We keep hearing the same thing from the power utilities' meter workshops. They close the plastic housings of their radio modules by hand, four M2.5 x 6 pan-head cross-recess screws each, and they can't find the people. I want us to offer a desktop automatic screwdriving robot, 300 a year. They buy by tender, scored on price and on whether their own staff can repair it, so motors and guides need standard mounting faces.

The housing is 66 x 104 x 20 mm with its holes on 48 x 76 mm. The operator must be able to load housings while the machine is fastening others. Working area is 500 x 300 mm with 100 mm of vertical stroke, at 500 mm/s across and 200 mm/s up and down, with 5 kg at each work place and 5 kg on the head. I'd like a screw every 5 s, torque settable up to 1 N m, and a return to the same spot within 0.1 mm. It stands on a bench place 800 x 800 mm, under a shelf 750 mm up, and the bench takes 80 kg. They have 230 V (rate it at 350 W) and air at 5 bar. Metalwork earthed, and an emergency stop that latches and needs a deliberate reset. If the power fails, the head must not drop.

The tender price has to stay under 9,000 euros, so aim for about 4,500 in parts and labour. Remember who we are: a small machining and sheet-metal shop. I won't pay more than 5,000 euros for any single tool, and two fitters have to put all of them together.

## Design

**What the work asks of the machine**

An M2.5 screw 6 mm long has a pitch of 0.45 mm, so it takes about 13 turns, or 0.8 s at 1,000 rpm. That leaves some 4 s of the 5 s for fetching and travelling. The loads are small: 5 kg is 49 N, and the bit needs a few tens of newtons to stay in the recess. Levers, moving mass and alignment matter more than strength.

**Two tables under a fixed beam**

The operator loads while the head works, so there must be two work places that come forward in turn. One way is to fix both fixtures and let the whole beam travel front to back. The beam with its drive is estimated at 8 kg, the head at 5.3 kg, and the payload adds 5 kg. A 52 N drive then gives 52 / 18.3 = 2.8 m/s², and the beam passes over the operator's hands. With a fixed beam, each table moves about 2.5 kg plus 5 kg, and the same drive gives 6.9 m/s². I fix the beam and give each table its own Y axis, 155 mm left and right of the middle.

The screw feeder stands between the tables. The farthest hole is then 149 mm from the pick point. With the feeder outside two adjoining tables, that would be about 300 mm, which costs 0.3 s more each way at 500 mm/s.

**Frame from profiles**

A solid block for the beam, 650 x 108 x 100 mm, would weigh 19 kg, and most of it would become chips. That doesn't suit the price. Console, uprights, beam with its front cover, Y beds and their covers are 6063-T6 extrusions; their dies have still to be quoted against the tool limit, which die-casting tools for pieces of this size would exceed. The beam's section gives both rail seats, the belt channel and a rear chamber for motor and cables. Of the long faces of beam and Y beds, only the rail seats with their shoulders are milled.

The base is six 30 x 30 slotted members between 12 mm side plates, under an 8 mm deck. Each upright, 35 x 102 mm and 520 mm long, is held to the outside of a side plate by four M8 screws and two dowels. Sheet parts are laser-cut, some folded. Bottom panel, hatch and electrics plate are aluminium; in steel they would weigh 7.3 kg more, and the loaded machine 85 kg, on a bench that takes 80.

**Belts across, a screw for the vertical**

At 500 mm/s a ball screw of 10 mm lead would turn at 3,000 rpm, where a stepper has little torque left. A 24-tooth HTD 3M pulley moves 72 mm a turn and needs only 417 rpm. The NEMA 23 motor's 1.2 N m on a radius of 11.46 mm gives 105 N at most; I count on 52 N. X, Y1 and Y2 share motor, pulley, idler, tensioner and belt clamp, so the workshop stocks one set. The belts are stock lengths, 1,263 and 900 mm.

X runs on two 12 mm rails 57 mm apart, with two blocks each. With 5 kg at the bit and the head's own weight, the moment is about 12 N m, or 105 N a block against 2.84 kN. Each Y table has one 15 mm rail with two blocks 60 mm apart. A screw thrust of 43 N, 130 mm from the saddle's middle, puts about 115 N on a block rated 4.61 kN. That thrust and 5 kg on the fixture also tilt the table sideways, by up to 43 x 63 + 49 x 39 = 4,600 N mm; across a 15 mm rail and two blocks that is about 155 N on each side of a block. The Y motor hangs through the deck, so the unit stays 32 mm high.

The Z axis must hold its load without power. A 1 N m brake on a belt pulley would hold 87 N, against 67 N of slide, driver and payload: too close. On a 12 x 10 ball screw the same brake holds 2π x 1 / 0.01 = 628 N. At 200 mm/s the screw turns at 1,200 rpm, where a third of the motor's torque still gives about 180 N. A preloaded pair of angular contact bearings takes the thrust at the motor end; the lower end is free. With 5 kg at the bit, 61 mm ahead of the screw that carries it, the two blocks 36 mm apart see 49 x 61 / 36 = 83 N each.

**Picking a short screw, and pressing it home**

The shank is only 1.2 times as long as the head is wide, so it could turn over in a feed hose. I pick it by vacuum instead. The mouthpiece seats the head in a 5.2 mm recess; it gives way by 5 mm while the bit drives on. Suction of 0.8 bar on the 7 mm bore pulls it in with 3 N, so its spring holds it out with 4.1 N.

Z could follow the thread, but it would have to match the spindle at 7.5 mm/s. I let the driver float by 12 mm on a 9 mm rail instead. The float spring (1 mm wire, 8 mm outside, 18 coils) has 1.65 N/mm and is fitted 8 mm short: 13 N at rest, 33 N at full stroke. Z loads it and stops; the spring feeds the screw. The driver's weight adds about 10 N. An inductive switch changes state at 6 mm of float and so reads the screw's depth.

**Fixtures for the housings**

Each fixture takes two housings in nests 20 mm deep, with a 10 degree flare over the upper 14 mm. Body and lid are milled from phenolic laminate, which is softer on plastic than metal and needs no mould. The lid is relieved by 1 mm, so only its sprung pins press on the work. Magnets hold it shut.

**Mains, stop and cables**

All power units hang under one plate in the base. On it, the 230 V wiring stays between the two supplies, apart from the feed in its conduit. The stop button's two contacts release a safety relay. This drops the 48 V contactor, the drives' enable and the feed of the Z brake, and it pulls in again only on the reset button.

Head cables climb inside the left upright, pass through the left end of the beam's rear chamber and run through a chain of 49 mm bend radius to the head. The driver's cable, the depth switch's lead and both vacuum tubes loop outside the head cover, because they follow Z.

**Two fitters, and repair by the user**

Electrics, Y units, X unit and Z unit are built on the bench and go in as units; the Y covers, tables and fixtures follow in place. Pins place the Y beds, the beam, the bearing block and the motor plate, so nobody has to align them with a gauge. The order is base and electrics, deck, Y units with fixtures, feeder, gantry, head, harness, rear panel. The bottom hatch goes on last.

For a change of bit, one set screw frees the nozzle. Its hexagon and flat bring it back to the same place.

**Check against the brief**

The model doesn't yet have the changes that this list asks for before release: it still lacks the hood with its door, the light curtains, the separate cut-off for each table, the driver's earth core, the tables' earth wires, the lifting points and the stand, and it is still too heavy to take a hood.

- Working area and stroke: met as travel, 500 x 300 x 100 mm. The full downward stroke is free only beside the feeder and the Y units: from its highest place, the nozzle meets a bare table after 82 mm.
- Loading during work: missed. The tables give access, but nothing guards the moving tables and head, and that can't be left to each workshop. Before release, a hood with an interlocked door to feeder and bit has to enclose the head and the tables' rear travel, with a light curtain at each loading place that stops that table, and the head too if it is working there; a separate cut-off for each table, stopping distances and cost are to be worked out.
- Speed and 5 kg: met by calculation. The head accelerates at 52 / 10.3 = 5 m/s² before friction.
- A screw every 5 s: to be tested. The budget is pick 0.6, cross 0.8, lower and load 0.6, drive 0.8, lift and return 0.9, or 3.7 s.
- Torque: met; the driver's clutch sets 0.1 to 1.2 N m.
- Return within 0.1 mm: to be tested. X and Y encoders resolve 72 / 4,000 = 0.018 mm. Z has no encoder, to save cost; it passes its home switch in every cycle, which shows up lost steps.
- Bench place: met without the guards, 720 mm wide and about 700 mm deep from stop button to air regulator. Whether the light curtains, at their stopping distance, fit into the 100 mm left in depth is to be checked.
- Height: met, about 672 mm over the chain's bracket, which leaves 78 mm for the hood.
- Mass: missed. The machine is 63 kg by estimate, to be weighed, and 78 kg with 5 kg at all three places. That leaves 2 kg for the guards, and the hood's top alone, 720 x 700 mm in 3 mm polycarbonate, would weigh 1.8 kg. Before release the machine must stay within 80 - 15 = 65 kg, hood included; where to save the rest has still to be found.
- 230 V: met. 350 W: to be tested. The motor supply alone is rated at 350 W output and the 24 V supply adds to it, though the axes and the driver deliver only about 165 W together.
- Air at 5 bar: the ejector's vacuum is to be tested.
- Earthing: missed for Z slide, driver and tables, to be tested for the rest. The base's panels, the console and both supplies have wires of their own; gantry and Y units carry 48 V at most and are earthed through their joint faces. These are masked before painting, on side plates and deck as well, because screws alone may not bite through the paint. The deck is also masked under the feeder's bare plate, whose screws earth the feeder. The head runs on greased guides, so an earth wire leads from the beam through the chain to its back plate. Z slide, driver and depth switch ride beyond that wire, on more such guides. Before release the driver's cable needs an earth core, joined to its case, to the float slide and, by a short lead, to the tool plate on the Z slide, and a place for it in the base, where both earth bars are full; this is to be worked out. The tables run on such guides too. They carry nothing electrical, but they are metalwork that the operator touches, so each needs a flexible earth wire from its bed; its path has to be worked out as well.
- Latching stop, deliberate reset: met in the circuit.
- Head on power failure: met, 628 N of brake against 67 N.
- Standard faces: met for motors and rails; the belts are stock lengths.
- Own repair: met for the mechanics above the deck, missed for the electrics and the Y motors, whose plugs lie under the deck. These are reached from below, so a 63 kg machine has to be tipped, and it could crush someone. Before release it needs lifting points that keep it level, low on the base because the shelf leaves no room for a hoist, and a stand that carries it by its feet, open below; both are to be worked out for the full weight.
- Cost, the limit on each tool, and the fitters' hours: not costed. Before release, parts and labour have to be added up against 4,500 euros, each tool quoted against 5,000, and the hours for 300 machines set against two fitters' year. Profiles, one belt drive used three times and the Z axis without encoder serve them.

design.py (build123d, millimetres) builds the pieces and their assembly, and ends with product, the parts list, where each made piece names the folder of its shop programs. Its other words: bodies: what moves as one, the first standing still; joins: how the copies of a body hold; joints: a tree, each at 0 in the pose drawn; stops: copies that meet at the end of a range; couples: gears, screws, belts and cables; springs: their two ends; cables: drawn only; order: each copy with the way it comes from, and how far; show: about six seconds of the product at work; slings: cloth or cord fast to two bodies; carries: the load of its use; yearly: how many are made in a year; spec: the ratings, loads, sizes and flows of such a product; drives: what moves each axis; tools: tool points with their payload. Part 1 of 5:

FILE: design.py
"""Desktop screwdriving robot: a fixed gantry with an X-Z head over two Y tables, and a screw feeder between them."""
import math
from contextlib import contextmanager

from build123d import *


RIGHT, LEFT, BACK, FRONT, UP, DOWN = (1, 0, 0), (-1, 0, 0), (0, 1, 0), (0, -1, 0), (0, 0, 1), (0, 0, -1)
BOTH = (-1, 1)
CUT = Mode.SUBTRACT
PITCH = {3: 0.5, 4: 0.7, 5: 0.8, 8: 1.25}  # ISO coarse threads
TAP_DRILL = {3: 2.5, 4: 3.3, 5: 4.2, 8: 6.8}
CLEAR = {3: 3.4, 4: 4.5, 5: 5.5, 8: 9}
COUNTERBORE = {3: 6, 4: 8, 5: 10, 8: 14}
DOWEL, DOWEL_TIGHT, DOWEL_FREE = 6, 5.98, 6.03  # ISO 2338 m6 pins: pressed into one piece, sliding in the other
PIN, PIN_TIGHT, PIN_SLIP, PIN_L, PIN_IN = 4, 3.98, 4.03, 10, 5.5
PEG, PEG_TIGHT, PEG_SLIP, PEG_L, PEG_IN = 3, 2.98, 3.03, 8, 4.5

X_TRAVEL, Y_TRAVEL, Z_TRAVEL = (-250, 250), (-12, 288), (-85, 15)  # the programs' limits
X_RANGE, Y_RANGE, Z_RANGE = (-252, 252), (-16, 292), (-87, 17)  # from stop to stop
FLOAT, MOUTH_TRAVEL = 12, 5

# Base
BASE_W, BASE_D, BASE_Z, DECK_Z = 650, 580, 28, 162
SIDE_T, DECK_T, BOTTOM_T, REAR_T, PLATE_T = 12, 8, 2, 1.5, 3
INNER_W = BASE_W - 2 * SIDE_T
PROFILE, SLOT_W, SLOT_LIP, SLOT_DEEP = 30, 8.2, 2.2, 9  # 30 x 30 profile, slot 8
SLOT_BALL_D, SLOT_BALL_X, SLOT_BALL_CUP = 3, 5.3, (4.5, 1.2)  # the spring ball of the M5 slot nuts
LOW_Z, HIGH_Z = 48, DECK_Z - DECK_T - PROFILE / 2
LOW_Y, HIGH_Y = (50, 378, 535), (15, 378, 535)  # cross members
BOTTOM_Z, LOW_TOP, PLATE_TOP = LOW_Z - PROFILE / 2 - BOTTOM_T, LOW_Z + PROFILE / 2, HIGH_Z - PROFILE / 2
BRACKET, BRACKET_T, BRACKET_HOLE = 28, 4, 18
LOW_BRACKETS = [(LOW_Y[0] - PROFILE / 2, LOW_Z, FRONT), (LOW_Y[0], LOW_TOP, UP)]  # corner, and the way its leg runs; two at each end, so that the feet's member cannot roll
HIGH_BRACKETS = [(HIGH_Y[0] + PROFILE / 2, HIGH_Z, BACK)]  # this member also lies between deck and electrics plate
RECESS_Y, RECESS_Z, RECESS_DEEP = (8, 302), (50, 154), 1.5
VENT_Y, VENT_Z, VENT_L, VENT_W = (94, 230), (54, 150), 130, 5
FEET = [(s * 273, y) for y in (LOW_Y[0], LOW_Y[2]) for s in BOTH]
BOTTOM_SCREWS = [(s * 150, LOW_Y[2]) for s in BOTH]
HATCH_T, HATCH, HATCH_CORNER, OPENING, OPENING_CORNER = 1.5, (306, 39, 389), (243, 80), (298, 67, 361), (235, 88)  # half width, front and back; the corners left for the feet
HATCH_SCREWS = [(x, y) for y in LOW_Y[:2] for x in (-220, 0, 220)]
DECK_SCREWS = [(x, y) for y in HIGH_Y for x in (-285, 285)] + [(0, HIGH_Y[0]), (0, HIGH_Y[2])]
EDGE_SCREW_X = (-240, -80, 80, 240)  # along the console's foot and both long edges of the rear panel
CONSOLE_SCREWS, SILL_SCREWS = ([(x, y) for x in EDGE_SCREW_X] for y in (9, BASE_D - 10))
REAR_Z, REAR_SCREW_Z, SILL_W, SILL_D, SILL_RELIEF = 94, (42, 148), 600, 18, (3, 5)
FAN_X, INLET_X, EARTH_X, REGULATOR_X, AIR_IN_X, REGULATOR_HOLES = -230, 270, 235, 60, 120, 34
EARTH_BAR, EARTH_PITCH, EARTH_BAR_H, EARTH_SIDE_Z = (187, 558), 9, 9, 56
EARTH_BAR_SCREWS, TAG_L, TAG_H, TAG_T, TOOTHED_T, NUT_H, EARTH_STUD_L = [(s * 28, 0) for s in BOTH], 10, 8, 0.8, 0.5, 3.2, 12
EARTH_DECK, EARTH_HATCH, EARTH_CONSOLE = (EARTH_BAR[0] - EARTH_PITCH - TAG_L, EARTH_BAR[1]), (-17, 120), (-26, -17)
GAUGE_X, GAUGE_CUT = -40, (36, 36)  # the vacuum switch

# Console
CONSOLE_WALL, END_CAP_T, CONSOLE_SLOPE = 2, 3, 45
CONSOLE_TOP, CONSOLE_RUN, CONSOLE_FRONT, CONSOLE_CREASE, CONSOLE_FLANGE = -11, 48, -44, 71, 18
CONSOLE_NOSE = (CONSOLE_TOP - CONSOLE_RUN, DECK_Z - CONSOLE_RUN * math.tan(math.radians(CONSOLE_SLOPE)))
CONSOLE_OUTLINE = [(0, DECK_Z), (CONSOLE_TOP, DECK_Z), CONSOLE_NOSE, (CONSOLE_FRONT, CONSOLE_CREASE), (CONSOLE_FRONT, BASE_Z), (0, BASE_Z)]
CONSOLE_PORTS, CONSOLE_SLITS = [(-4.5, 141), (-53, 113.5), (-39.5, 33), (-5, 33)], (180, 0, 45, 90)  # screw ports, and the way each is open
CONSOLE_L = BASE_W - 2 * END_CAP_T
SLOPE = Location((0, (CONSOLE_TOP + CONSOLE_NOSE[0]) / 2, (DECK_Z + CONSOLE_NOSE[1]) / 2), (CONSOLE_SLOPE, 0, 0))
APRON = Location((0, CONSOLE_FRONT, 52), (90, 0, 0))
BUTTON_PITCH, START_X = 49, 275
BUTTONS = ("left start", "reset", "pause", "feed", "right start")
BUTTON_X = [-START_X] + [START_X - k * BUTTON_PITCH for k in (4, 3, 2, 0)]
STOP_X, KEYPAD_X, PENDANT_X, ROCKER_X = START_X - BUTTON_PITCH, -70, 165, 244
KEYPAD, KEYPAD_CUT = (106, 42), (98, 34)

# Uprights and beam
UPRIGHT_W, UPRIGHT_D, UPRIGHT_Y, UPRIGHT_R, UPRIGHT_WALL, UPRIGHT_SEAT = 35, 102, 400, 8, 4, 8
BEAM_Z, BEAM_H, BEAM_LIP = 494, 108, 7
TOP_Z, DUCT_Y, DUCT_D = BEAM_Z + BEAM_H / 2, UPRIGHT_Y + UPRIGHT_D / 2, 34
UPRIGHT_BOLT_Z = (LOW_Z, 147)
UPRIGHT_BOLTS = [(DUCT_Y + s * 35, z) for s in BOTH for z in UPRIGHT_BOLT_Z]
BEAM_RIB_Y = 458
BEAM_BOLTS = [(y, s * 47) for y in (424, BEAM_RIB_Y) for s in BOTH]
BEAM_PINS = [(424.5, s * 38) for s in BOTH]
CAP_T, CAP_SCREWS = 2, [(UPRIGHT_SEAT / 2, s * 15) for s in BOTH]
WEB_Y, X_SEAT_Y, X_RAIL_Z, X_RAIL_L = 431, 421, 28.5, 600  # inside of the beam
BEAM_BACK = UPRIGHT_Y + UPRIGHT_D - REAR_T
X_COVER_L, X_COVER_H, X_COVER_T = 704, 83, 3
X_COVER_SCREWS = [(a * 346, b * 17) for a in BOTH for b in BOTH]
BACK_COVER_SCREWS = [(x, s * 42) for x in (-300, 0, 300) for s in BOTH]
X_MOTOR, X_IDLER = 289, -306.5  # for the stock belt of 1263
CARRIAGE_W, CARRIAGE_T, X_BLOCK_X = 86, 7, 24
CARRIAGE_PAD = 50
CARRIAGE_SCREWS = [(a * 32, b * CARRIAGE_PAD) for a in BOTH for b in BOTH]

# Cable chain
CHAIN_W, CHAIN_H, CHAIN_R, CHAIN_WALL, CHAIN_PITCH = 40, 20, 49, 1.5, 22
CHAIN_FIXED, CHAIN_MOVING, CHAIN_BEND, CHAIN_HOLE = -257, -47, 159, (-287, 455)
TRAY_T, TRAY_X, TRAY_W, TRAY_LIP, TRAY_SCREW_X = 1, (-262, 305), 46, 8, 298
CHAIN_Z = TOP_Z + TRAY_T + CHAIN_H / 2
CHAIN_TOP = CHAIN_Z + 2 * CHAIN_R + CHAIN_H / 2
LANES = {"driver": (-11.9, 5), "draws": (-7.1, 4), "tells": (-2.8, 4), "motor": (2, 5), "brake": (6.3, 3), "home": (9.3, 2.4), "depth": (12, 2.4), "earth": (18.5, 2.5)}  # place across the chain, and diameter
EARTH_BEAM, EARTH_HEAD = (-310, 488), (-20, 572)  # the tags of the head's earth wire: x and y on the beam, x and z on the head's back plate
SLEEVE_R, SLEEVE, SLEEVE_T = 20, (32, 9), 0.8  # the black sleeve on the cables between beam and chain
CHAIN_FIXED_SCREWS, CHAIN_MOVING_SCREWS = (-250, -238), (-37, -25)
HANGER_X, HANGER_T, HANGER_R, HANGER_Z, HANGER_END, HANGER_SCREW_Z = (-43, -15), 3, 3, 604, 476, (612, 628)

# Belt drive of X, Y1 and Y2, in its own frame: x along the belt, z from the motor's face
BELT_PITCH, BELT_W, BELT_BACK, BELT_LAND, BELT_TOOTH, PULLEY_TEETH = 3, 9, 0.8, 0.38, 1.15, 24  # HTD 3M
BELT_R = PULLEY_TEETH * BELT_PITCH / (2 * math.pi)
PULLEY_Z, BELT_Z, CHANNEL_Z, CHANNEL_W, RIDER_Z = 2, 15.85, 4, 27, 23
CLAMP_L, CLAMP_Y, CLAMP_Z, CLAMP_SLOT, CLAMP_ROOF = 36, (0.5, 14.7), 9.5, (7.2, 12.2), 20.5
JAW_TEETH, JAW_T, JAW_GAP, JAW_GROOVE, JAW_DIMPLE = 11, 3.6, 1.05, (2, 1.3), 0.8  # the gap squeezes the belt's back of 1.18 by a tenth
JAW_Y, JAW_SCREWS = CLAMP_SLOT[1] - JAW_GAP, [(s * 10.5, BELT_Z) for s in BOTH]
CLAMP_SCREWS, FLAG_SCREWS, FLAG_T, FLAG_W = [(s * 15, 3.9) for s in BOTH], [(s * 3.5, 16) for s in BOTH], 1, 10
TENSIONER_T, TENSIONER_SCREWS, WASHER_T, IDLER_TOP = 5, [(26, s * 5.5) for s in BOTH], 0.8, 22.5
SENSOR_HOLE, SENSOR_EARS, SENSOR_T = 13.5, 10.5, 3
SENSOR_PAST = FLAG_W / 2 + 1  # the flag cuts the beam 1 mm beyond the travel, before the buffer is met
MOTOR_S, MOTOR_PITCH, MOTOR_PILOT, MOTOR_FLANGE, MOTOR_L, Z_MOTOR_L = 56.4, 47.14, 38.1, 5, 56, 51  # NEMA 23
MOTOR_HOLES = [(a * MOTOR_PITCH / 2, b * MOTOR_PITCH / 2) for a in BOTH for b in BOTH]
# Miniature guides by size: rail height, hole pitch, counterbore depth; block top, underside, width, length, steel length, holes along and across, their depth
RAIL = {9: (6.5, 20, 3.5), 12: (8, 25, 4.5), 15: (10, 40, 4.5)}
GUIDE = {9: (10, 2, 20, 39.9, 29.9, 16, 15, 3), 12: (13, 3, 27, 34.7, 21.7, 15, 20, 3.5), 15: (16, 4, 32, 42.1, 26.7, 20, 25, 4)}

# Y units: x from the bed's middle, y from the base's front edge, z from the bed's underside
Y_X, Y_W, Y_H, Y_FRONT, Y_BACK, Y_END_T = 155, 120, 32, 20, 520, 8
BED_Y = (Y_FRONT + Y_END_T, Y_BACK - Y_END_T)
BED_FLOOR, BED_LEDGE, BED_WALL, Y_COVER_LIP = 7, 11, 16, 23
BED_SCREWS, BED_PINS = [(s * 49, y) for s in BOTH for y in (60, 240, 410)], [(-49, y) for y in (90, 450)]
BED_SLOT = 6  # the front pin places the bed; the rear one stands in a slot and only aims it
BED_PORTS, Y_COVER_PORTS = [(s * 44, 6.5) for s in BOTH], [(s * 55, 27.2) for s in BOTH]
Y_RAIL_X, Y_RAIL_Y, Y_RAIL_L, Y_BELT_X, Y_MOTOR, Y_IDLER = -9, 270, 420, 23, 466, 52  # for the stock belt of 900
SADDLE_Y, SADDLE_L, SADDLE_WEB, Y_BLOCK_Y = 132, 106, 29, 30
TABLE_W, TABLE_L, TABLE_T, TABLE_Z = 140, 180, 8, 39
TABLE_SCREWS = [(s * 65.5, y) for s in BOTH for y in (-42, 0, 42)]
TABLE_PINS = [(s * 65.5, s * 21) for s in BOTH]

# Ends of X and Y: switches, then buffers that are pressed along their studs
Y_SENSORS = [SADDLE_Y + end + s * SENSOR_PAST for s, end in zip(BOTH, Y_TRAVEL)]
X_SENSORS = [end + s * SENSOR_PAST for s, end in zip(BOTH, X_TRAVEL)]
X_BUFFER, X_BUFFER_AT = (12, (BASE_W - CARRIAGE_W) // 2 - X_RANGE[1]), (UPRIGHT_Y + 6.5, BEAM_Z + X_RAIL_Z)
Y_BUFFER, Y_BUFFER_AT, BUFFER_STUD = (15, BED_Y[1] - SADDLE_Y - SADDLE_L // 2 - Y_RANGE[1]), (-35, 21.5), 8

# Fixtures, hinged on their -x side
FIXTURE_W, FIXTURE_L, FIXTURE_H, LID_T, FIXTURE_IN, FIXTURE_Y = 95, 280, 35, 9, 30, -20
NEST_Y, NEST, NEST_R, NEST_DEEP = 72, (66, 104), 7, 20
FLARE_DEEP, FLARE, LID_RELIEF = 14, 10, 1  # the nest's lead-in and its angle; the lid's room over the work
FINGER_W = 36
WORK_HOLES = [(a * 24, b * 38) for a in BOTH for b in BOTH]
FIXTURE_SCREWS, FIXTURE_DOWELS = [(a * 25, b * 50) for a in BOTH for b in BOTH], [(0, s * 60) for s in BOTH]
HINGE_Y, HINGE_L, HINGE_R, HINGE_T, HINGE_HOLE_Y, HINGE_HOLE_Z = 108, 28, 2.5, 1.5, 8, 5.5
LID_OPEN, HEEL_L, HEEL_W = 100, 6, 9  # the hinges' stop
KNOB_X, PLUNGER_X, PENNY_T = -12, 2, 1.2
KNOB_STUD, PRESSER_STROKE, PRESSER_Z = 8, (-1.5, 1), (1.5, 18)
MAGNET_D, MAGNETS, MAGNET_DEEP = 6, [(40, s * 132) for s in BOTH], 3.2

# Head
HEAD_W, HEAD_FRONT, HEAD_BACK, HEAD_Z, HEAD_TOP, HEAD_T, HEAD_R, HEAD_CAP_T = 90, 305, 396, 380, 637, 1.5, 4.5, 3
NOTCH_W, NOTCH_H, HEAD_SCREW_Z, HEAD_CAP_SCREW_X = 66, 22, (414, 503, 575), (-5, 30)
Z_PLATE_Y, Z_PLATE_T = 381, 8
Z_PLATE_W, Z_PLATE_BACK = HEAD_W - 2 * HEAD_T, Z_PLATE_Y + Z_PLATE_T
Z_FOOT, Z_GROOVE, Z_GROOVE_DEEP = (-12, 366), (-6, 7), 1  # the plate's foot; the rail lies against the left wall of its groove
Z_RAIL_Y, Z_RAIL_Z, Z_RAIL_L, Z_BLOCK_Z, Z_SLIDE_T = Z_PLATE_Y + Z_GROOVE_DEEP, 460.5, 185, (477, 513), 8
Z_SLIDE_Y = Z_RAIL_Y - GUIDE[12][0] - Z_SLIDE_T
SCREW_Y, SCREW_LEAD, SCREW_END = 343, 10, 363
Z_MOTOR_Z, Z_MOTOR_PLATE_T, BRIDGE_W, BRIDGE_SCREW_X = 562, 8, 82, 33.5
BEARING_Z, BEARING_D, BEARING_W, BEARING_LIP, BEARING_RIM, RETAINER_T = 507.5, 22, 7, 2.5, 18.5, 2  # two 708 angular contact bearings, back to back
BEARING_TOP, BEARING_NIP, LOCKNUT_H = BEARING_Z + 2 * BEARING_W, 0.3, 6.5  # the outer rings stand proud by the nip, so that the retainer clamps them
BRIDGE_Z, BRIDGE_H, BRIDGE_D, BRIDGE_WING = BEARING_Z - BEARING_LIP, 30, 30, (17, 3)
BRIDGE_SCREW_Z = (BRIDGE_Z + 5, BRIDGE_Z + BRIDGE_H - 5, Z_MOTOR_Z - Z_MOTOR_PLATE_T / 2)
BRIDGE_PINS, Z_MOTOR_PINS = [(s * BRIDGE_SCREW_X, BRIDGE_Z + BRIDGE_H / 2) for s in BOTH], [(s * 20, BRIDGE_SCREW_Z[2]) for s in BOTH]
RETAINER_SCREWS = [(a * 10.5, b * 10.5) for a in BOTH for b in BOTH]
Z_HOME, Z_HOME_TRIP = (-22, 528), 10  # the slide's shoulder passes the switch 7 mm before the buffers, and covers it from there up
NUT_Z, NUT_BLOCK_W, NUT_BLOCK_H, NUT_D, NUT_FLANGE, NUT_PCD = 463, 50, 20, 24, 8, 32
NUT_SCREWS = [(NUT_PCD / 2 * math.cos(math.radians(a)), NUT_PCD / 2 * math.sin(math.radians(a))) for a in (45, 135, 225, 315)]
TOOL_SCREWS = [(s * 20, NUT_Z + z) for s in BOTH for z in (5, 15)]
Z_STOP, Z_STOP_D, Z_STOP_L = (33, 376), 14, 22
Z_BUFFER, Z_BUFFERS = (10, int(BRIDGE_Z) - NUT_Z - NUT_BLOCK_H - Z_RANGE[1]), [(s * 19, -3) for s in BOTH]
SWITCH_L, SWITCH_PITCH, SWITCH_GAP = 25, 0.5, 0.6  # inductive switches M5 x 0.5
Z_LEAD_Z, Z_BRAKE_Z, Z_WAY_X, Z_WAY_Y, Z_WAY_Z, Z_WAY_D = 605, 621, -35, 320, 590, 8.5
Z_WINDOW, PLUG_L = (-13, 13, 596, 627), 17  # the plugs of motor and brake go in through it from behind
TOOL_Y, TOOL_T, TOOL_W, TOOL_Z, TOOL_SPARE = 317, 8, 80, 340, (-19, 344)
FLOAT_RAIL_Z, FLOAT_RAIL_L, FLOAT_Z, FLOAT_T = 369, 55, 363.5, 6
FLOAT_Y = TOOL_Y - GUIDE[9][0]
BAR_Z, BAR_H, BAR_T, BAR_SCREW_X, ROD_X, ROD_Y, LUG_H = 398, 10, 9.5, 9, 20, 312, 13
BIT_Y, DRIVER_D, DRIVER_Z, DRIVER_TOP = 282, 32, 361, 545
DEPTH_Z = DRIVER_Z - 8  # the depth switch looks into a hole of the tool plate, and passes its edge at half the float
LEDGE_H, LEDGE_D = 2, 26  # the driver's shoulder stands on it
GRIP_W, GRIP_H, GRIP_GAP, GRIP_EAR, GRIP_SCREW_X = 52, 18, 0.5, 10.5, 21.5
HOLDER_Z, HOLDER_H, HOLDER_W, HOLDER_FRONT, HOLDER_SCREW_X, HOLDER_SCREW_Z, HOLDER_PEG_Z = 322, 13, 24, 11, 7, 4, 9.5
NOZZLE_Z, NOZZLE_L, NOZZLE_AF, NOZZLE_SHANK, NOZZLE_PORT, NOZZLE_ROOM = 288, 45, 14, 12, 16, 12.5
NOZZLE_HEX, NOZZLE_THREAD, NOZZLE_BORE, NOZZLE_FLAT, NOZZLE_FLAT_W = (9, HOLDER_Z - NOZZLE_Z), (2, 7), 5.2, 5.5, 5
SEAL_D, SEAL_L, SEAL_BORE, SEAL_ROOM = 7, 5, 4.05, (8, 5.1)
MOUTH_L, MOUTH_D, BIT_Z, BIT_L, BIT_GROOVE = 12, 7, 278, 75, 9
MOUTH_SEAT, MOUTH_LEAD = (5.2, 2.5), 0.4

# Feeder
FEEDER_W, FEEDER_D, FEEDER_H, FEEDER_Y, FEEDER_FOOT, FEEDER_STEP, FEEDER_LOW = 125, 210, 161, 268, 6, 80, 81
FEEDER_PLATE, FEEDER_PLATE_T, FEEDER_SET = (135, 252), 8, 4  # its slots set the pick point under the bit, by 4 mm either way in y
FEEDER_FEET = [(s * 45, y) for s in BOTH for y in (20, 190)]
FEEDER_SCREWS = [(s * 45, FEEDER_D / 2 + b * 115) for s in BOTH for b in BOTH]
FEEDER_WAY_Y, FEEDER_WAY_D = 512, 12

# Electrics plate and what hangs under it, with 230 V only between the two supplies
PLATE_W, PLATE_Y, PLATE_Z = 620, (4, HIGH_Y[1] + PROFILE / 2), PLATE_TOP - PLATE_T
PLATE_SCREWS, PLATE_WAYS = [(s * 200, y) for y in HIGH_Y[:2] for s in BOTH], [(s * 154, 269) for s in BOTH]
AISLE_X, MAINS_X = 10, -17  # the way of the signal cables between the drives; the middle of the 230 V units
DRIVE_X, DRIVE_Y = {"z": -228, "y1": AISLE_X - 80, "x": AISLE_X + 80, "y2": 228}, 314
UNITS = {  # size, and the middle of each copy; each has a screwed ear at both ends
    "Motor supply": ((215, 115, 30), [(-179, 126)]),
    "Logic supply": ((129, 97, 30), [(101, 117)]),
    "Stepper drive": ((104, 76, 34), [(x, DRIVE_Y) for x in DRIVE_X.values()]),
    "Driver power unit": ((110, 60, 36), [(-230, 228)]),
    "Safety relay": ((96, 70, 23), [(236, 130)]),
    "Contactor": ((58, 45, 45), [(-122, 211)]),
    "Distribution block": ((60, 20, 16), [(-122, 252)]),
    "Mains filter": ((50, 40, 28), [(MAINS_X, 118)]),
    "Terminal strip": ((60, 20, 16), [(MAINS_X, 80)]),
    "Plate earth bar": ((50, 12, 4), [(MAINS_X, 152)]),
    "Vacuum valve": ((60, 18, 28), [(135, 235)]),
    "Ejector": ((46, 16, 22), [(230, 235)]),
}
EAR, EAR_T = 5, 3
CONDUIT_D, CONDUIT_BORE, CLIP_T, CLIP_REACH, CLIP_LEGS = 10, 8, 1.2, 13, 2.6
LONG_CONDUIT, SHORT_CONDUIT = (30, 490), (22, 222)  # inlet to rocker, along y; rocker to filter, along x
PLATE_CLIPS, MEMBER_CLIPS = [(290, y) for y in (45, 200, HIGH_Y[1])], [(x, LOW_Y[0]) for x in (40, 210)]
LONG_CONDUIT_AT = (PLATE_CLIPS[0][0] + CLIP_REACH, LONG_CONDUIT[0], PLATE_Z - CLIP_T - CONDUIT_D / 2)
SHORT_CONDUIT_AT = (SHORT_CONDUIT[0], LOW_Y[0] - CLIP_REACH, LOW_TOP + CLIP_T + CONDUIT_D / 2)
BOARD, BOARD_AT, BOARD_T, STANDOFF_H = (160, 100), (AISLE_X, 219), 1.6, 10
BOARD_HOLES = [(a * 75, b * 45) for a in BOTH for b in BOTH] + [(0, s * 31) for s in BOTH]
PLUGS = {"z drive": (54, 42), "y1 drive": (36, 42), "head switches": (18, 42), "x switches": (0, 42), "feeder": (-18, 42), "x drive": (-36, 42), "y2 drive": (-54, 42),
         "keypad": (55, -42), "left start": (37, -42), "pendant": (-16, -42), "buttons": (-33, -42), "supply": (-58, -42),
         "y1 switches": (70, 26), "fan": (70, 11), "brake": (70, -2), "driver": (70, -18), "y2 switches": (-70, 26), "vacuum": (-70, 12), "valve": (-70, 1), "relay": (-70, -12)}  # seen from below


# Features that the pieces share


def block(x0, x1, y0, y1, z0, z1, mode=Mode.ADD):
    with Locations(((x0 + x1) / 2, (y0 + y1) / 2, (z0 + z1) / 2)):
        Box(abs(x1 - x0), abs(y1 - y0), abs(z1 - z0), mode=mode)


def patch(u0, u1, v0, v1, r=0, mode=Mode.ADD):
    with Locations(((u0 + u1) / 2, (v0 + v1) / 2)):
        if r:
            RectangleRounded(abs(u1 - u0), abs(v1 - v0), r, mode=mode)
        else:
            Rectangle(abs(u1 - u0), abs(v1 - v0), mode=mode)


def facing(way, points):
    return [Plane(origin=p, z_dir=way).location for p in points]


def boss(way, points, d, length, mode=Mode.ADD):
    with Locations(*facing(way, points)):
        Cylinder(d / 2, length, align=(Align.CENTER, Align.CENTER, Align.MIN), mode=mode)


def drilled(way, points, d, depth):
    boss(way, points, d, depth, CUT)


def coned(way, points, d, mouth):
    with Locations(*facing(way, points)):
        Cone(mouth / 2, d / 2, (mouth - d) / 2, align=(Align.CENTER, Align.CENTER, Align.MIN), mode=CUT)


def seat(way, points, d, depth, blind=False):
    """A fitting bore with its lead-in; a blind one that is reamed has room under the reamer."""
    drilled(way, points, d, depth)
    coned(way, points, d, d + 0.8)
    if blind:
        drilled(way, points, round(d - 0.2, 1), depth + 1)


def tapped(way, points, m, depth, blind=False):
    drilled(way, points, m, depth)
    if blind:
        drilled(way, points, TAP_DRILL[m], depth + 2 * PITCH[m])


def counterbored(way, points, m, depth, sink):
    drilled(way, points, CLEAR[m], depth)
    drilled(way, points, COUNTERBORE[m], sink)


def countersunk(way, points, m, depth):
    drilled(way, points, CLEAR[m], depth)
    coned(way, points, CLEAR[m], 2.24 * m)  # ISO 10642


def turned(*outline, mode=Mode.ADD):
    """Revolves (radius, z) about z."""
    with BuildSketch(Plane.XZ) as half:
        Polygon(*outline, align=None)
    revolve(half.sketch, Axis.Z, mode=mode)


def slab(x0, x1, y0, y1, z0, z1, r, mode=Mode.ADD):
    with BuildSketch(Plane.XY.offset(z0)) as outline:
        patch(x0, x1, y0, y1, r)
    extrude(outline.sketch, z1 - z0, mode=mode)


def hexagon(af, z0, z1, mode=Mode.ADD):
    with BuildSketch(Plane.XY.offset(z0)) as outline:
        RegularPolygon(af / 2, 6, major_radius=False)
    extrude(outline.sketch, z1 - z0, mode=mode)


def screw_port(at, toward):
    """An M4 port of a profile, open by 60 degrees so that a tongue of the die forms it."""
    with Locations(Location(at, toward)):
        Circle(TAP_DRILL[4] / 2, mode=CUT)
        Polygon((0, 0), *[(4.5, s * 4.5 * math.tan(math.radians(30))) for s in BOTH], align=None, mode=CUT)


def rail_holes(size, length, middle=0):
    pitch = RAIL[size][1]
    count = int((length - 10) // pitch) + 1
    return [middle + (k - (count - 1) / 2) * pitch for k in range(count)]


def guide_holes(size):
    along, across = GUIDE[size][5:7]
    return [(a * along / 2, b * across / 2) for a in BOTH for b in BOTH]


def ear_holes(name):
    size, middles = UNITS[name]
    return [(x + s * (size[0] / 2 + EAR), y) for x, y in middles for s in BOTH]


# Base


def cross_member_section():
    face = PROFILE / 2
    half = [(face, SLOT_W / 2), (face - SLOT_LIP, SLOT_W / 2), (face - SLOT_LIP, 8.25), (10.3, 8.25), (face - SLOT_DEEP, 3.95)]
    with BuildSketch() as section:
        RectangleRounded(PROFILE, PROFILE, 2)
        with PolarLocations(0, 4):
            Polygon(*half, *[(u, -v) for u, v in half[::-1]], align=None, mode=CUT)
        with GridLocations(23.2, 23.2, 2, 2):
            RectangleRounded(3.6, 3.6, 0.6, mode=CUT)
        Circle(TAP_DRILL[8] / 2, mode=CUT)
    return section.sketch


def make_cross_member():
    with BuildPart() as member:
        extrude(Plane.YZ * cross_member_section(), INNER_W / 2, both=True)
        for s in BOTH:
            tapped((-s, 0, 0), [(s * INNER_W / 2, 0, 0)], 8, 20)
    return member.part


def make_right_side_plate():
    """x runs from its inner face outward."""
    with BuildPart() as plate:
        block(0, SIDE_T, 0, BASE_D, BASE_Z, DECK_Z)
        with BuildSketch(Plane.YZ.offset(SIDE_T)):
            patch(*RECESS_Y, *RECESS_Z, 6.5)
        extrude(amount=-RECESS_DEEP, mode=CUT)
        with BuildSketch(Plane.YZ):
            with Locations(*[(y, z) for y in VENT_Y for z in VENT_Z]):
                SlotOverall(VENT_L, VENT_W)
        extrude(amount=SIDE_T, mode=CUT)
        counterbored(LEFT, [(SIDE_T, y, z) for y in LOW_Y[1:] for z in (LOW_Z, HIGH_Z)], 8, SIDE_T, 8)
        tapped(LEFT, [(SIDE_T, y, z) for y, z in UPRIGHT_BOLTS], 8, SIDE_T)
        seat(LEFT, [(SIDE_T, DUCT_Y, z) for z in UPRIGHT_BOLT_Z], DOWEL_TIGHT, SIDE_T)
        drilled(LEFT, [(SIDE_T, DUCT_Y, REAR_Z)], DUCT_D, SIDE_T)
        tapped(RIGHT, [Vector(0, y, z) + Vector(way) * BRACKET_HOLE for y, z, way in LOW_BRACKETS + HIGH_BRACKETS], 5, 7.2, blind=True)
        tapped(FRONT, [(SIDE_T / 2, BASE_D, z) for z in REAR_SCREW_Z], 4, 10, blind=True)
        tapped(RIGHT, [(0, EARTH_BAR[1], EARTH_SIDE_Z)], 4, 8, blind=True)
    return plate.part


def make_left_side_plate():
    with BuildPart() as plate:
        mirror(make_right_side_plate(), Plane.YZ)
    return plate.part


def make_deck():
    with BuildPart() as deck:
        with BuildSketch():
            patch(-INNER_W / 2 + 0.2, INNER_W / 2 - 0.2, 0, BASE_D)
            for s in BOTH:  # windows under the Y units for motor, switches and tensioner
                x = s * Y_X + Y_BELT_X
                patch(x - 33, x + 33, Y_SENSORS[1] - 12, Y_MOTOR + 33, 6.5, CUT)
                patch(x - 18, x + 18, Y_IDLER + 16, Y_SENSORS[0] + 12, 6.5, CUT)
        extrude(amount=-DECK_T)
        countersunk(DOWN, [(x, y, 0) for x, y in DECK_SCREWS], 5, DECK_T)
        tapped(DOWN, [(s * Y_X + x, y, 0) for s in BOTH for x, y in BED_SCREWS], 5, DECK_T)
        seat(DOWN, [(s * Y_X + x, y, 0) for s in BOTH for x, y in BED_PINS], PIN_TIGHT, DECK_T)
        tapped(DOWN, [(x, FEEDER_Y + y, 0) for x, y in FEEDER_SCREWS], 5, DECK_T)
        tapped(DOWN, [EARTH_DECK], 4, DECK_T)
        tapped(FRONT, [(x, BASE_D, -DECK_T / 2) for x in EDGE_SCREW_X], 4, 10, blind=True)
        seat(DOWN, [(0, FEEDER_WAY_Y, 0)], FEEDER_WAY_D, DECK_T)
    return deck.part


def hatch_outline(size, corner):
    with BuildSketch() as outline:
        patch(-size[0], size[0], *size[1:])
        for s in BOTH:
            patch(s * corner[0], s * BASE_W, 0, corner[1], mode=CUT)
        fillet(outline.vertices(), 5)
    return outline.sketch


def make_bottom_panel():
    with BuildPart() as panel:
        slab(-INNER_W / 2 + 0.5, INNER_W / 2 - 0.5, 0.5, BASE_D - REAR_T, 0, BOTTOM_T, 2)
        extrude(hatch_outline(OPENING, OPENING_CORNER), BOTTOM_T, mode=CUT)
        drilled(UP, BOTTOM_SCREWS + HATCH_SCREWS, CLEAR[5], BOTTOM_T)
        drilled(UP, FEET, CLEAR[8], BOTTOM_T)
        drilled(UP, [(EARTH_BAR[0] + x, EARTH_BAR[1] + y) for x, y in EARTH_BAR_SCREWS], CLEAR[4], BOTTOM_T)
        drilled(UP, CONSOLE_SCREWS + SILL_SCREWS, 5.4, BOTTOM_T)  # M4 self-clinching nuts
    return panel.part


def make_bottom_hatch():
    """It goes on last. Every unit, plug and terminal of the electrics plate faces it, and comes out through its opening."""
    with BuildPart() as hatch:
        extrude(hatch_outline(HATCH, HATCH_CORNER), HATCH_T)
        drilled(UP, HATCH_SCREWS, CLEAR[5], HATCH_T)
        drilled(UP, [EARTH_HATCH], CLEAR[4], HATCH_T)
    return hatch.part


def rear_screws():
    return [(s * (BASE_W - SIDE_T) / 2, z) for s in BOTH for z in REAR_SCREW_Z] + [(x, DECK_Z - DECK_T / 2) for x in EDGE_SCREW_X]


def make_rear_panel():
    """Screwed to the side plates and the deck's edge; its folded sill is screwed under the bottom panel."""
    sill = BOTTOM_Z - REAR_T - REAR_Z
    with BuildPart() as panel:
        with BuildSketch(Plane.XZ):
            patch(-BASE_W / 2, BASE_W / 2, BASE_Z - REAR_Z, DECK_Z - REAR_Z, 2)
            patch(-SILL_W / 2, SILL_W / 2, -REAR_Z, sill + 2 * REAR_T, mode=CUT)
            for s in BOTH:
                patch(s * SILL_W / 2, s * (SILL_W / 2 + SILL_RELIEF[0]), -REAR_Z, sill + SILL_RELIEF[1], mode=CUT)
            for k in range(-4, 5):  # fan grille
                with Locations((FAN_X, 8 * k)):
                    SlotOverall(2 * round(math.sqrt(38**2 - (8 * k) ** 2)), 5, mode=CUT)
            with Locations((INLET_X, 0)):
                RectangleRounded(IEC_INLET_CUT_W, IEC_INLET_CUT_H, 1, mode=CUT)  # IEC 60320 C14, fused
            with Locations((GAUGE_X, 0)):
                RectangleRounded(*GAUGE_CUT, 3.5, mode=CUT)
        extrude(amount=-REAR_T)
        extrude(Plane((0, REAR_T, sill), BACK, RIGHT) * angle_section(-SILL_D, SILL_RELIEF[1], REAR_T, REAR_T), SILL_W / 2, both=True)
        drilled(UP, [(x, y - BASE_D, sill) for x, y in SILL_SCREWS], CLEAR[4], REAR_T)
        drilled(BACK, [(x, 0, z - REAR_Z) for x, z in rear_screws()], CLEAR[4], REAR_T)
        drilled(BACK, [(FAN_X + a * FAN_P / 2, 0, b * FAN_P / 2) for a in BOTH for b in BOTH], CLEAR[4], REAR_T)
        drilled(BACK, [(EARTH_X, 0, 0)], 4, REAR_T)  # M4 self-clinching stud
        drilled(BACK, [(REGULATOR_X + s * REGULATOR_HOLES, 0, 20) for s in BOTH], 5.4, REAR_T)  # M4 self-clinching nuts
        drilled(BACK, [(AIR_IN_X, 0, 0)], 10, REAR_T)
    return panel.part


def console_section():
    with BuildSketch() as section:
        Polygon(*CONSOLE_OUTLINE, align=None)
        offset(amount=-CONSOLE_WALL, kind=Kind.INTERSECTION, mode=CUT)
        fillet([v for v in section.vertices() if any(math.dist((v.X, v.Y), p) < 0.01 for p in CONSOLE_OUTLINE[1:5])], 2)
        patch(-2 * CONSOLE_WALL, 1, BOTTOM_Z, HIGH_Z - 3.9, mode=CUT)  # open toward the base
        patch(CONSOLE_FRONT + CONSOLE_WALL, CONSOLE_FLANGE, BASE_Z, BOTTOM_Z)
        for s in BOTH:  # tongues that lie in the cross member's slot
            patch(-1, 6, HIGH_Z + s * 1.9, HIGH_Z + s * 3.9)
        with Locations(*CONSOLE_PORTS):
            Circle(4)
        for at, toward in zip(CONSOLE_PORTS, CONSOLE_SLITS):
            screw_port(at, toward)
    return section.sketch


def make_console():
    with BuildPart() as console:
        extrude(Plane.YZ * console_section(), CONSOLE_L / 2, both=True)
        for s in BOTH:
            block(s * (INNER_W / 2 - 1), s * BASE_W, 0, CONSOLE_FLANGE, 0, DECK_Z, CUT)
            tapped((-s, 0, 0), [(s * CONSOLE_L / 2, y, z) for y, z in CONSOLE_PORTS], 4, 10)
        drilled(UP, [(x, y, BASE_Z) for x, y in (*CONSOLE_SCREWS, EARTH_CONSOLE)], CLEAR[4], BOTTOM_Z - BASE_Z)
        with BuildSketch(Plane(SLOPE)):
            with Locations(*[(x, 0) for x in BUTTON_X]):
                Circle(19.2 / 2)
            with Locations((STOP_X, 0)):
                Circle(22.3 / 2)  # IEC 60947-5-1
            with Locations((KEYPAD_X, 0)):
                RectangleRounded(*KEYPAD_CUT, 3.5)
        extrude(amount=-CONSOLE_WALL, mode=CUT)
        with BuildSketch(Plane(APRON)):
            with Locations((PENDANT_X, 0)):
                Circle(16.2 / 2)  # GX16
            with Locations((ROCKER_X, 0)):
                Rectangle(LIT_ROCKER_SWITCH_CUT_L, LIT_ROCKER_SWITCH_CUT_W)
                with GridLocations(LIT_ROCKER_SWITCH_CUT_L - 2, LIT_ROCKER_SWITCH_CUT_W - 2, 2, 2):
                    Circle(1.7)  # corner reliefs, under the switch's rim
        extrude(amount=-CONSOLE_WALL, mode=CUT)
    return console.part


def make_console_end_cap():
    with BuildPart() as cap:
        with BuildSketch(Plane.YZ) as outline:
            Polygon(*CONSOLE_OUTLINE, align=None)
            fillet(outline.vertices().filter_by(lambda v: v.X < -1), 2)
        extrude(amount=END_CAP_T / 2, both=True)
        drilled(RIGHT, [(-END_CAP_T / 2, y, z) for y, z in CONSOLE_PORTS], CLEAR[4], END_CAP_T)
    return cap.part


def make_electrics_plate():
    """It hangs under the two front upper cross members."""
    with BuildPart() as plate:
        slab(-PLATE_W / 2, PLATE_W / 2, *PLATE_Y, 0, PLATE_T, 4)
        drilled(UP, PLATE_SCREWS, CLEAR[5], PLATE_T)
        drilled(UP, PLATE_WAYS, FEEDER_WAY_D, PLATE_T)
        drilled(UP, [(BOARD_AT[0] + x, BOARD_AT[1] + y) for x, y in BOARD_HOLES], 4.2, PLATE_T)  # M3 self-clinching standoffs
        tapped(UP, [p for name in UNITS for p in ear_holes(name)], 3, PLATE_T)
        tapped(UP, PLATE_CLIPS, 4, PLATE_T)
    return plate.part


def make_controller_board():
    with BuildPart() as board:
        with BuildSketch():
            Rectangle(*BOARD)
        extrude(amount=BOARD_T)
        drilled(UP, BOARD_HOLES, 3.2, BOARD_T)
    return board.part


def make_feeder_plate():
    with BuildPart() as plate:
        with BuildSketch():
            with Locations((0, FEEDER_D / 2)):
                RectangleRounded(*FEEDER_PLATE, 5)
            with Locations(*FEEDER_SCREWS):
                SlotCenterToCenter(2 * FEEDER_SET, CLEAR[5], rotation=90, mode=CUT)
        extrude(amount=FEEDER_PLATE_T)
        countersunk(UP, FEEDER_FEET, 4, FEEDER_PLATE_T)
    return plate.part


# Gantry


def upright_outline():
    with BuildSketch() as outline:
        patch(0, UPRIGHT_W, -UPRIGHT_D / 2, UPRIGHT_D / 2)
        fillet(outline.vertices().group_by(Axis.X)[-1], UPRIGHT_R)
        fillet(outline.vertices().group_by(Axis.X)[0], 1)
    return outline.sketch


def upright_section():
    with BuildSketch() as section:
        add(upright_outline())
        patch(UPRIGHT_SEAT, UPRIGHT_W - UPRIGHT_WALL, -17.5, 17.5, 1, CUT)  # the cables' cell
        for s in BOTH:
            patch(UPRIGHT_SEAT, UPRIGHT_W - UPRIGHT_WALL, s * 21, s * (UPRIGHT_D / 2 - UPRIGHT_WALL), 1, CUT)
            patch(-1, 1.5, s * 42, s * 47, mode=CUT)
    return section.sketch


def make_right_upright():
    """x runs from its inner face outward, y from its middle."""
    with BuildPart() as upright:
        extrude(Plane.XY.offset(BASE_Z) * upright_section(), TOP_Z - BASE_Z)
        sink = UPRIGHT_W - UPRIGHT_SEAT
        counterbored(LEFT, [(UPRIGHT_W, y - DUCT_Y, z) for y, z in UPRIGHT_BOLTS], 8, UPRIGHT_W, sink)
        counterbored(LEFT, [(UPRIGHT_W, y - DUCT_Y, BEAM_Z + z) for y, z in BEAM_BOLTS], 5, UPRIGHT_W, sink)
        drilled(RIGHT, [(0, 0, z) for z in (REAR_Z, BEAM_Z)], DUCT_D, UPRIGHT_SEAT)
        seat(RIGHT, [(0, 0, z) for z in UPRIGHT_BOLT_Z], DOWEL_FREE, UPRIGHT_SEAT)
        seat(RIGHT, [(0, y - DUCT_Y, BEAM_Z + z) for y, z in BEAM_PINS], PIN_SLIP, UPRIGHT_SEAT)
        tapped(RIGHT, [(0, X_BUFFER_AT[0] - DUCT_Y, X_BUFFER_AT[1])], 4, UPRIGHT_SEAT + 1)
        tapped(BACK, [(x - BASE_W / 2, -UPRIGHT_D / 2, BEAM_Z + z) for x, z in X_COVER_SCREWS if x > 0], 3, UPRIGHT_WALL)
        tapped(DOWN, [(x, y, TOP_Z) for x, y in CAP_SCREWS], 3, 7.5, blind=True)
    return upright.part


def make_left_upright():
    with BuildPart() as upright:
        mirror(make_right_upright(), Plane.YZ)
    return upright.part


def make_upright_cap():
    with BuildPart() as cap:
        extrude(upright_outline(), CAP_T)
        drilled(UP, CAP_SCREWS, CLEAR[3], CAP_T)
    return cap.part


def beam_section(stock=0):
    """Open to the front for the rails, to the back for the motor, with closed cells above and below. stock lies on the rail seats."""
    top = BEAM_H / 2
    with BuildSketch() as section:
        patch(UPRIGHT_Y, BEAM_BACK, -top, top, 1)
        patch(0, X_SEAT_Y - 1.5, BEAM_LIP - top, top - BEAM_LIP, 1, CUT)
        patch(0, X_SEAT_Y - stock, -X_RAIL_Z - 6 + stock, X_RAIL_Z + 6.5 - stock, mode=CUT)  # the lower rail lies against its shoulder
        patch(0, WEB_Y - CHANNEL_Z, -CHANNEL_W / 2, CHANNEL_W / 2, mode=CUT)
        patch(0, WEB_Y - BED_FLOOR, -16.5, 16.5, mode=CUT)  # room for the belt's clamp
        patch(WEB_Y, BEAM_BACK + 5, -31, 31, 1, CUT)
        for s in BOTH:
            patch(WEB_Y - 2, BEAM_RIB_Y - 4.5, s * 35, s * (top - 5), 2, CUT)
            patch(BEAM_RIB_Y + 4.5, BEAM_BACK - 5, s * 35, s * (top - 5), 2, CUT)
    return section.sketch


def make_beam():
    with BuildPart() as beam:
        extrude(Plane.YZ * beam_section(), BASE_W / 2, both=True)
        web = WEB_Y - X_SEAT_Y
        for s in BOTH:
            tapped((-s, 0, 0), [(s * BASE_W / 2, y, z) for y, z in BEAM_BOLTS], 5, 15, blind=True)
            seat((-s, 0, 0), [(s * BASE_W / 2, y, z) for y, z in BEAM_PINS], PIN_TIGHT, PIN_IN + 1.5)
        tapped(BACK, [(x, X_SEAT_Y, s * X_RAIL_Z) for s in BOTH for x in rail_holes(12, X_RAIL_L)], 3, web)
        tapped(BACK, [(X_MOTOR + x, X_SEAT_Y, z) for x, z in MOTOR_HOLES], 4, web)
        drilled(BACK, [(X_MOTOR, X_SEAT_Y, 0)], MOTOR_PILOT + 0.1, web)
        tapped(FRONT, [(X_IDLER + x, WEB_Y, z) for x, z in TENSIONER_SCREWS], 4, CHANNEL_Z)
        drilled(FRONT, [(x, WEB_Y, 0) for x in X_SENSORS], SENSOR_HOLE, CHANNEL_Z)
        tapped(FRONT, [(x, WEB_Y, s * SENSOR_EARS) for x in X_SENSORS for s in BOTH], 3, CHANNEL_Z)
        tapped(FRONT, [(x, BEAM_BACK, z) for x, z in BACK_COVER_SCREWS], 3, 5)
        drilled(DOWN, [(*CHAIN_HOLE, BEAM_H / 2)], DUCT_D, 24)
        tapped(DOWN, [(x, BEAM_RIB_Y, BEAM_H / 2) for x in (*CHAIN_FIXED_SCREWS, TRAY_SCREW_X)], 4, 9, blind=True)
        tapped(DOWN, [(*EARTH_BEAM, BEAM_H / 2)], 4, 5)
    return beam.part


def beam_cover_section():
    with BuildSketch() as section:
        patch(-X_COVER_T, 0, -X_COVER_H / 2, X_COVER_H / 2)
        fillet(section.vertices().group_by(Axis.X)[0], 2)
        with Locations(*[(-X_COVER_T, s * 30) for s in BOTH]):
            Circle(0.6, mode=CUT)
    return section.sketch


def make_beam_cover():
    with BuildPart() as cover:
        extrude(Plane.YZ * beam_cover_section(), X_COVER_L / 2, both=True)
        drilled(FRONT, [(x, 0, z) for x, z in X_COVER_SCREWS], CLEAR[3], X_COVER_T)
    return cover.part


def make_beam_back_cover():
    with BuildPart() as cover:
        with BuildSketch(Plane.XZ):
            RectangleRounded(BASE_W - 1, BEAM_H - 2, 2)
        extrude(amount=-REAR_T)
        drilled(BACK, [(x, 0, z) for x, z in BACK_COVER_SCREWS], CLEAR[3], REAR_T)
    return cover.part


def make_x_carriage():
    """Its two arms reach out through the slots above and below the beam's cover."""
    back, inner, outer = WEB_Y - RIDER_Z, X_COVER_H / 2 + 0.7, BEAM_H / 2 - BEAM_LIP - 0.7
    half = [(back, outer), (UPRIGHT_Y - 1, outer), (UPRIGHT_Y - 1, CARRIAGE_PAD + 6), (Z_PLATE_BACK, CARRIAGE_PAD + 6), (Z_PLATE_BACK, inner), (back - CARRIAGE_T, inner)]
    with BuildPart() as carriage:
        with BuildSketch(Plane.YZ):
            Polygon(*half, *[(y, -z) for y, z in half[::-1]], align=None)
        extrude(amount=CARRIAGE_W / 2, both=True)
        counterbored(BACK, [(x, back - CARRIAGE_T, z) for x, z in x_block_screws() + CLAMP_SCREWS], 3, CARRIAGE_T, 4)
        tapped(BACK, [(x, Z_PLATE_BACK, z) for x, z in CARRIAGE_SCREWS], 4, 10)
        seat(BACK, [(s * 18, Z_PLATE_BACK, s * CARRIAGE_PAD) for s in BOTH], DOWEL_TIGHT, 10)
    return carriage.part


def x_block_screws():
    return [(a * X_BLOCK_X + x, b * X_RAIL_Z + z) for a in BOTH for b in BOTH for x, z in guide_holes(12)]


def angle_section(a, b, t, r):
    """A bent strip with its outer corner at the origin, a long along u and b along v."""
    su, sv = math.copysign(1, a), math.copysign(1, b)
    with BuildSketch() as section:
        patch(0, 3 * a, 0, 3 * b, r + t)
        patch(su * t, 4 * a, sv * t, 4 * b, r, CUT)
        patch(0, a, 0, b, mode=Mode.INTERSECT)
    return section.sketch


def make_chain_tray():
    """Its lip, at the back."""
    with BuildPart() as tray:
        extrude(Plane.YZ.offset(TRAY_X[0]) * angle_section(-TRAY_W, TRAY_LIP, TRAY_T, TRAY_T), TRAY_X[1] - TRAY_X[0], dir=RIGHT)
        drilled(UP, [(x, -TRAY_W / 2) for x in (*CHAIN_FIXED_SCREWS, TRAY_SCREW_X)], CLEAR[4], TRAY_T)
    return tray.part


def make_chain_hanger():
    with BuildPart() as hanger:
        extrude(Plane.YZ.offset(HANGER_X[0]) * angle_section(HANGER_END - Z_PLATE_BACK, HANGER_Z - CHAIN_TOP - HANGER_T, HANGER_T, HANGER_R), HANGER_X[1] - HANGER_X[0], dir=RIGHT)
        drilled(DOWN, [(x, BEAM_RIB_Y - Z_PLATE_BACK) for x in CHAIN_MOVING_SCREWS], CLEAR[4], HANGER_T)
        drilled(BACK, [(sum(HANGER_X) / 2, 0, z - CHAIN_TOP - HANGER_T) for z in HANGER_SCREW_Z], CLEAR[4], HANGER_T)
    return hanger.part


# Belt drive


def make_belt_clamp():
    """It straddles the belt; two set screws, at 0.15 N m, press the toothed jaw and the belt against its outer wall with 500 N."""
    with BuildPart() as clamp:
        block(-CLAMP_L / 2, CLAMP_L / 2, *CLAMP_Y, CLAMP_Z, RIDER_Z)
        block(-CLAMP_L / 2, CLAMP_L / 2, *CLAMP_SLOT, CLAMP_Z, CLAMP_ROOF, CUT)
        tapped(DOWN, [(x, y, RIDER_Z) for x, y in CLAMP_SCREWS], 3, 7, blind=True)
        tapped(BACK, [(x, CLAMP_Y[0], z) for x, z in FLAG_SCREWS + JAW_SCREWS], 3, CLAMP_SLOT[0] - CLAMP_Y[0])
    return clamp.part


def jaw_teeth():
    return [(k - (JAW_TEETH - 1) / 2) * BELT_PITCH for k in range(JAW_TEETH)]


def make_belt_jaw():
    """Its face, grooved for HTD 3M teeth, lies on y = 0; the set screws' tips stand in its two dimples."""
    (wide, deep), half = JAW_GROOVE, JAW_TEETH * BELT_PITCH / 2 + 0.5
    with BuildPart() as jaw:
        with BuildSketch():
            patch(-half, half, -JAW_T, 0)
            with Locations(*[(x, 0) for x in jaw_teeth()]):
                SlotOverall(2 * deep, wide, rotation=90, mode=CUT)
        extrude(amount=BELT_W / 2, both=True)
        drilled(BACK, [(x, -JAW_T, 0) for x, _ in JAW_SCREWS], 3.05, JAW_DIMPLE)
    return jaw.part


def make_flag():
    with BuildPart() as flag:
        with BuildSketch(Plane.XZ):
            patch(-8, 8, 11, 21, 1)
            patch(-FLAG_W / 2, FLAG_W / 2, CHANNEL_Z + 1, 14, 1)
        extrude(amount=FLAG_T)
        drilled(FRONT, [(x, 0, z) for x, z in FLAG_SCREWS], CLEAR[3], FLAG_T)
    return flag.part


def make_tensioner():
    with BuildPart() as plate:
        with BuildSketch():
            patch(-12, 36, -CHANNEL_W / 2 + 0.3, CHANNEL_W / 2 - 0.3, 2)
            with Locations(*TENSIONER_SCREWS):
                SlotOverall(10, 5, mode=CUT)
        extrude(amount=TENSIONER_T)
        countersunk(UP, [(0, 0)], 5, TENSIONER_T)
    return plate.part


# Y units


def y_bed_section(stock=0):
    """stock lies on the rail's seat and shoulder."""
    with BuildSketch() as section:
        patch(-Y_W / 2, Y_W / 2, 0, BED_WALL, 0.5)
        patch(4 - Y_W / 2, Y_W / 2 - 4, BED_LEDGE, Y_H, 0.5, CUT)
        patch(-39.5, 39.5, BED_FLOOR, Y_H, 0.5, CUT)
        patch(Y_BELT_X - CHANNEL_W / 2, Y_BELT_X + CHANNEL_W / 2, CHANNEL_Z, Y_H, mode=CUT)
        patch(Y_RAIL_X - 11, Y_RAIL_X - 7.5 + stock, 1, BED_FLOOR + 2)  # the rail's shoulder
        patch(Y_RAIL_X - 8, Y_RAIL_X + 8, 1, BED_FLOOR + stock)
        for s in BOTH:
            patch(s * (Y_W / 2 - 2), s * Y_W, 3, 6.5, 0.5, CUT)
    return section.sketch

def make_y_bed():
    with BuildPart() as bed:
        extrude(Plane.XZ.offset(-BED_Y[0]) * y_bed_section(), BED_Y[1] - BED_Y[0], dir=BACK)
        for y, way in zip(BED_Y, (BACK, FRONT)):
            tapped(way, [(x, y, z) for x, z in BED_PORTS], 4, 10, blind=True)
        drilled(UP, BED_SCREWS, CLEAR[5], BED_LEDGE)
        drilled(UP, BED_PINS[:1], PIN_SLIP, BED_LEDGE)
        with BuildSketch():
            with Locations(BED_PINS[1]):
                SlotOverall(BED_SLOT, PIN_SLIP, rotation=90)
        extrude(amount=BED_LEDGE, mode=CUT)
        tapped(UP, [(Y_RAIL_X, y) for y in rail_holes(15, Y_RAIL_L, Y_RAIL_Y)], 3, BED_FLOOR)
        tapped(UP, [(Y_BELT_X + x, Y_MOTOR + y) for x, y in MOTOR_HOLES], 4, BED_LEDGE)
        drilled(UP, [(Y_BELT_X, Y_MOTOR)], MOTOR_PILOT + 0.1, BED_LEDGE)
        tapped(UP, [(Y_BELT_X + v, Y_IDLER + u) for u, v in TENSIONER_SCREWS], 4, CHANNEL_Z)
        drilled(UP, [(Y_BELT_X, y) for y in Y_SENSORS], SENSOR_HOLE, CHANNEL_Z)
        tapped(UP, [(Y_BELT_X + s * SENSOR_EARS, y) for y in Y_SENSORS for s in BOTH], 3, CHANNEL_Z)
    return bed.part


def y_cover_section():
    with BuildSketch() as section:
        patch(-Y_W / 2, Y_W / 2, Y_COVER_LIP, Y_H, 2)
        patch(-50.5, 50.5, 0, Y_H - 2.2, 1, CUT)
        for at in Y_COVER_PORTS:
            screw_port(at, -90)
    return section.sketch


def make_y_cover():
    with BuildPart() as cover:
        extrude(Plane.XZ.offset(-BED_Y[0]) * y_cover_section(), BED_Y[1] - BED_Y[0], dir=BACK)
        for y, way in zip(BED_Y, (BACK, FRONT)):
            tapped(way, [(x, y, z) for x, z in Y_COVER_PORTS], 4, 10)
    return cover.part


def make_y_end_plate():
    with BuildPart() as plate:
        block(-Y_W / 2, Y_W / 2, 0, Y_END_T, 0, Y_H)
        fillet(plate.edges().filter_by(Axis.Y).group_by(Axis.Z)[-1], 2)
        drilled(BACK, [(x, 0, z) for x, z in BED_PORTS + Y_COVER_PORTS], CLEAR[4], Y_END_T)
        drilled(BACK, [(x, 0, z) for x, z in BED_PORTS + Y_COVER_PORTS], 7.5, 4)
    return plate.part


def y_block_screws():
    return [(Y_RAIL_X + x, s * Y_BLOCK_Y + y) for s in BOTH for y, x in guide_holes(15)]


def make_saddle():
    """Its web lies under the cover; its cheeks pass round the cover's edges up to the table."""
    neck, cheek = (BED_WALL + 1, Y_COVER_LIP - 0.8), Y_W / 2 + 1
    with BuildPart() as saddle:
        with BuildSketch(Plane.XZ):
            patch(-cheek, cheek, *neck)
            patch(-49.5, 49.5, neck[0], SADDLE_WEB)
            for s in BOTH:
                patch(s * cheek, s * TABLE_W / 2, 8, TABLE_Z)
            patch(Y_RAIL_X - 16.5, Y_BELT_X + 16, 0, RIDER_Z, mode=CUT)
        extrude(amount=SADDLE_L / 2, both=True)
        counterbored(DOWN, [(x, y, SADDLE_WEB) for x, y in y_block_screws() + [(Y_BELT_X + v, u) for u, v in CLAMP_SCREWS]], 3, SADDLE_WEB - RIDER_Z, 3.2)
        tapped(DOWN, [(x, y, TABLE_Z) for x, y in TABLE_SCREWS], 3, 8, blind=True)
        seat(DOWN, [(x, y, TABLE_Z) for x, y in TABLE_PINS], PIN_TIGHT, PIN_IN + 0.5, blind=True)
        for s in BOTH:
            tapped((0, -s, 0), [(Y_BUFFER_AT[0], s * SADDLE_L / 2, Y_BUFFER_AT[1])], 4, BUFFER_STUD + 2, blind=True)
    return saddle.part


def make_table():
    """Drilled for a fixture toward either side, so that it serves left and right."""
    with BuildPart() as table:
        slab(-TABLE_W / 2, TABLE_W / 2, 5 - TABLE_L / 2, 5 + TABLE_L / 2, 0, TABLE_T, 2)
        counterbored(DOWN, [(x, y, TABLE_T) for x, y in TABLE_SCREWS], 3, TABLE_T, 4)
        seat(UP, TABLE_PINS, PIN_SLIP, TABLE_T)
        tapped(UP, [(s * FIXTURE_IN + x, FIXTURE_Y + y) for s in BOTH for x, y in FIXTURE_SCREWS], 5, TABLE_T)
        seat(DOWN, [(s * FIXTURE_IN + x, FIXTURE_Y + y, TABLE_T) for s in BOTH for x, y in FIXTURE_DOWELS], DOWEL_TIGHT, TABLE_T)
    return table.part


def make_fixture_body():
    """Each nest is flared above its seat. Through the notches on both sides, finger and thumb lift the lid's edge, and then the work."""
    w, l, floor = FIXTURE_W / 2, FIXTURE_L / 2, FIXTURE_H - NEST_DEEP
    with BuildSketch() as nests:
        with Locations((0, -NEST_Y), (0, NEST_Y)):
            RectangleRounded(*NEST, NEST_R)
    with BuildPart() as body:
        slab(-w, w, -l, l, 0, FIXTURE_H, 2)
        chamfer(body.edges().group_by(Axis.Z)[-1], 0.8)
        extrude(Plane.XY.offset(floor) * nests.sketch, NEST_DEEP, mode=CUT)
        extrude(Plane.XY.offset(FIXTURE_H - FLARE_DEEP) * nests.sketch, FLARE_DEEP, taper=-FLARE, mode=CUT)
        for s in BOTH:
            block(-w, w, s * NEST_Y - FINGER_W / 2, s * NEST_Y + FINGER_W / 2, floor, FIXTURE_H, CUT)
        counterbored(DOWN, [(x, y, floor) for x, y in FIXTURE_SCREWS], 5, floor, 6.5)
        seat(UP, FIXTURE_DOWELS, DOWEL_FREE, floor)
        drilled(DOWN, [(x, y, FIXTURE_H) for x, y in MAGNETS], MAGNET_D + 0.1, MAGNET_DEEP)
        tapped(RIGHT, [(-w, a * HINGE_Y + b * HINGE_HOLE_Y, FIXTURE_H - HINGE_HOLE_Z) for a in BOTH for b in BOTH], 3, 8.5, blind=True)
    return body.part
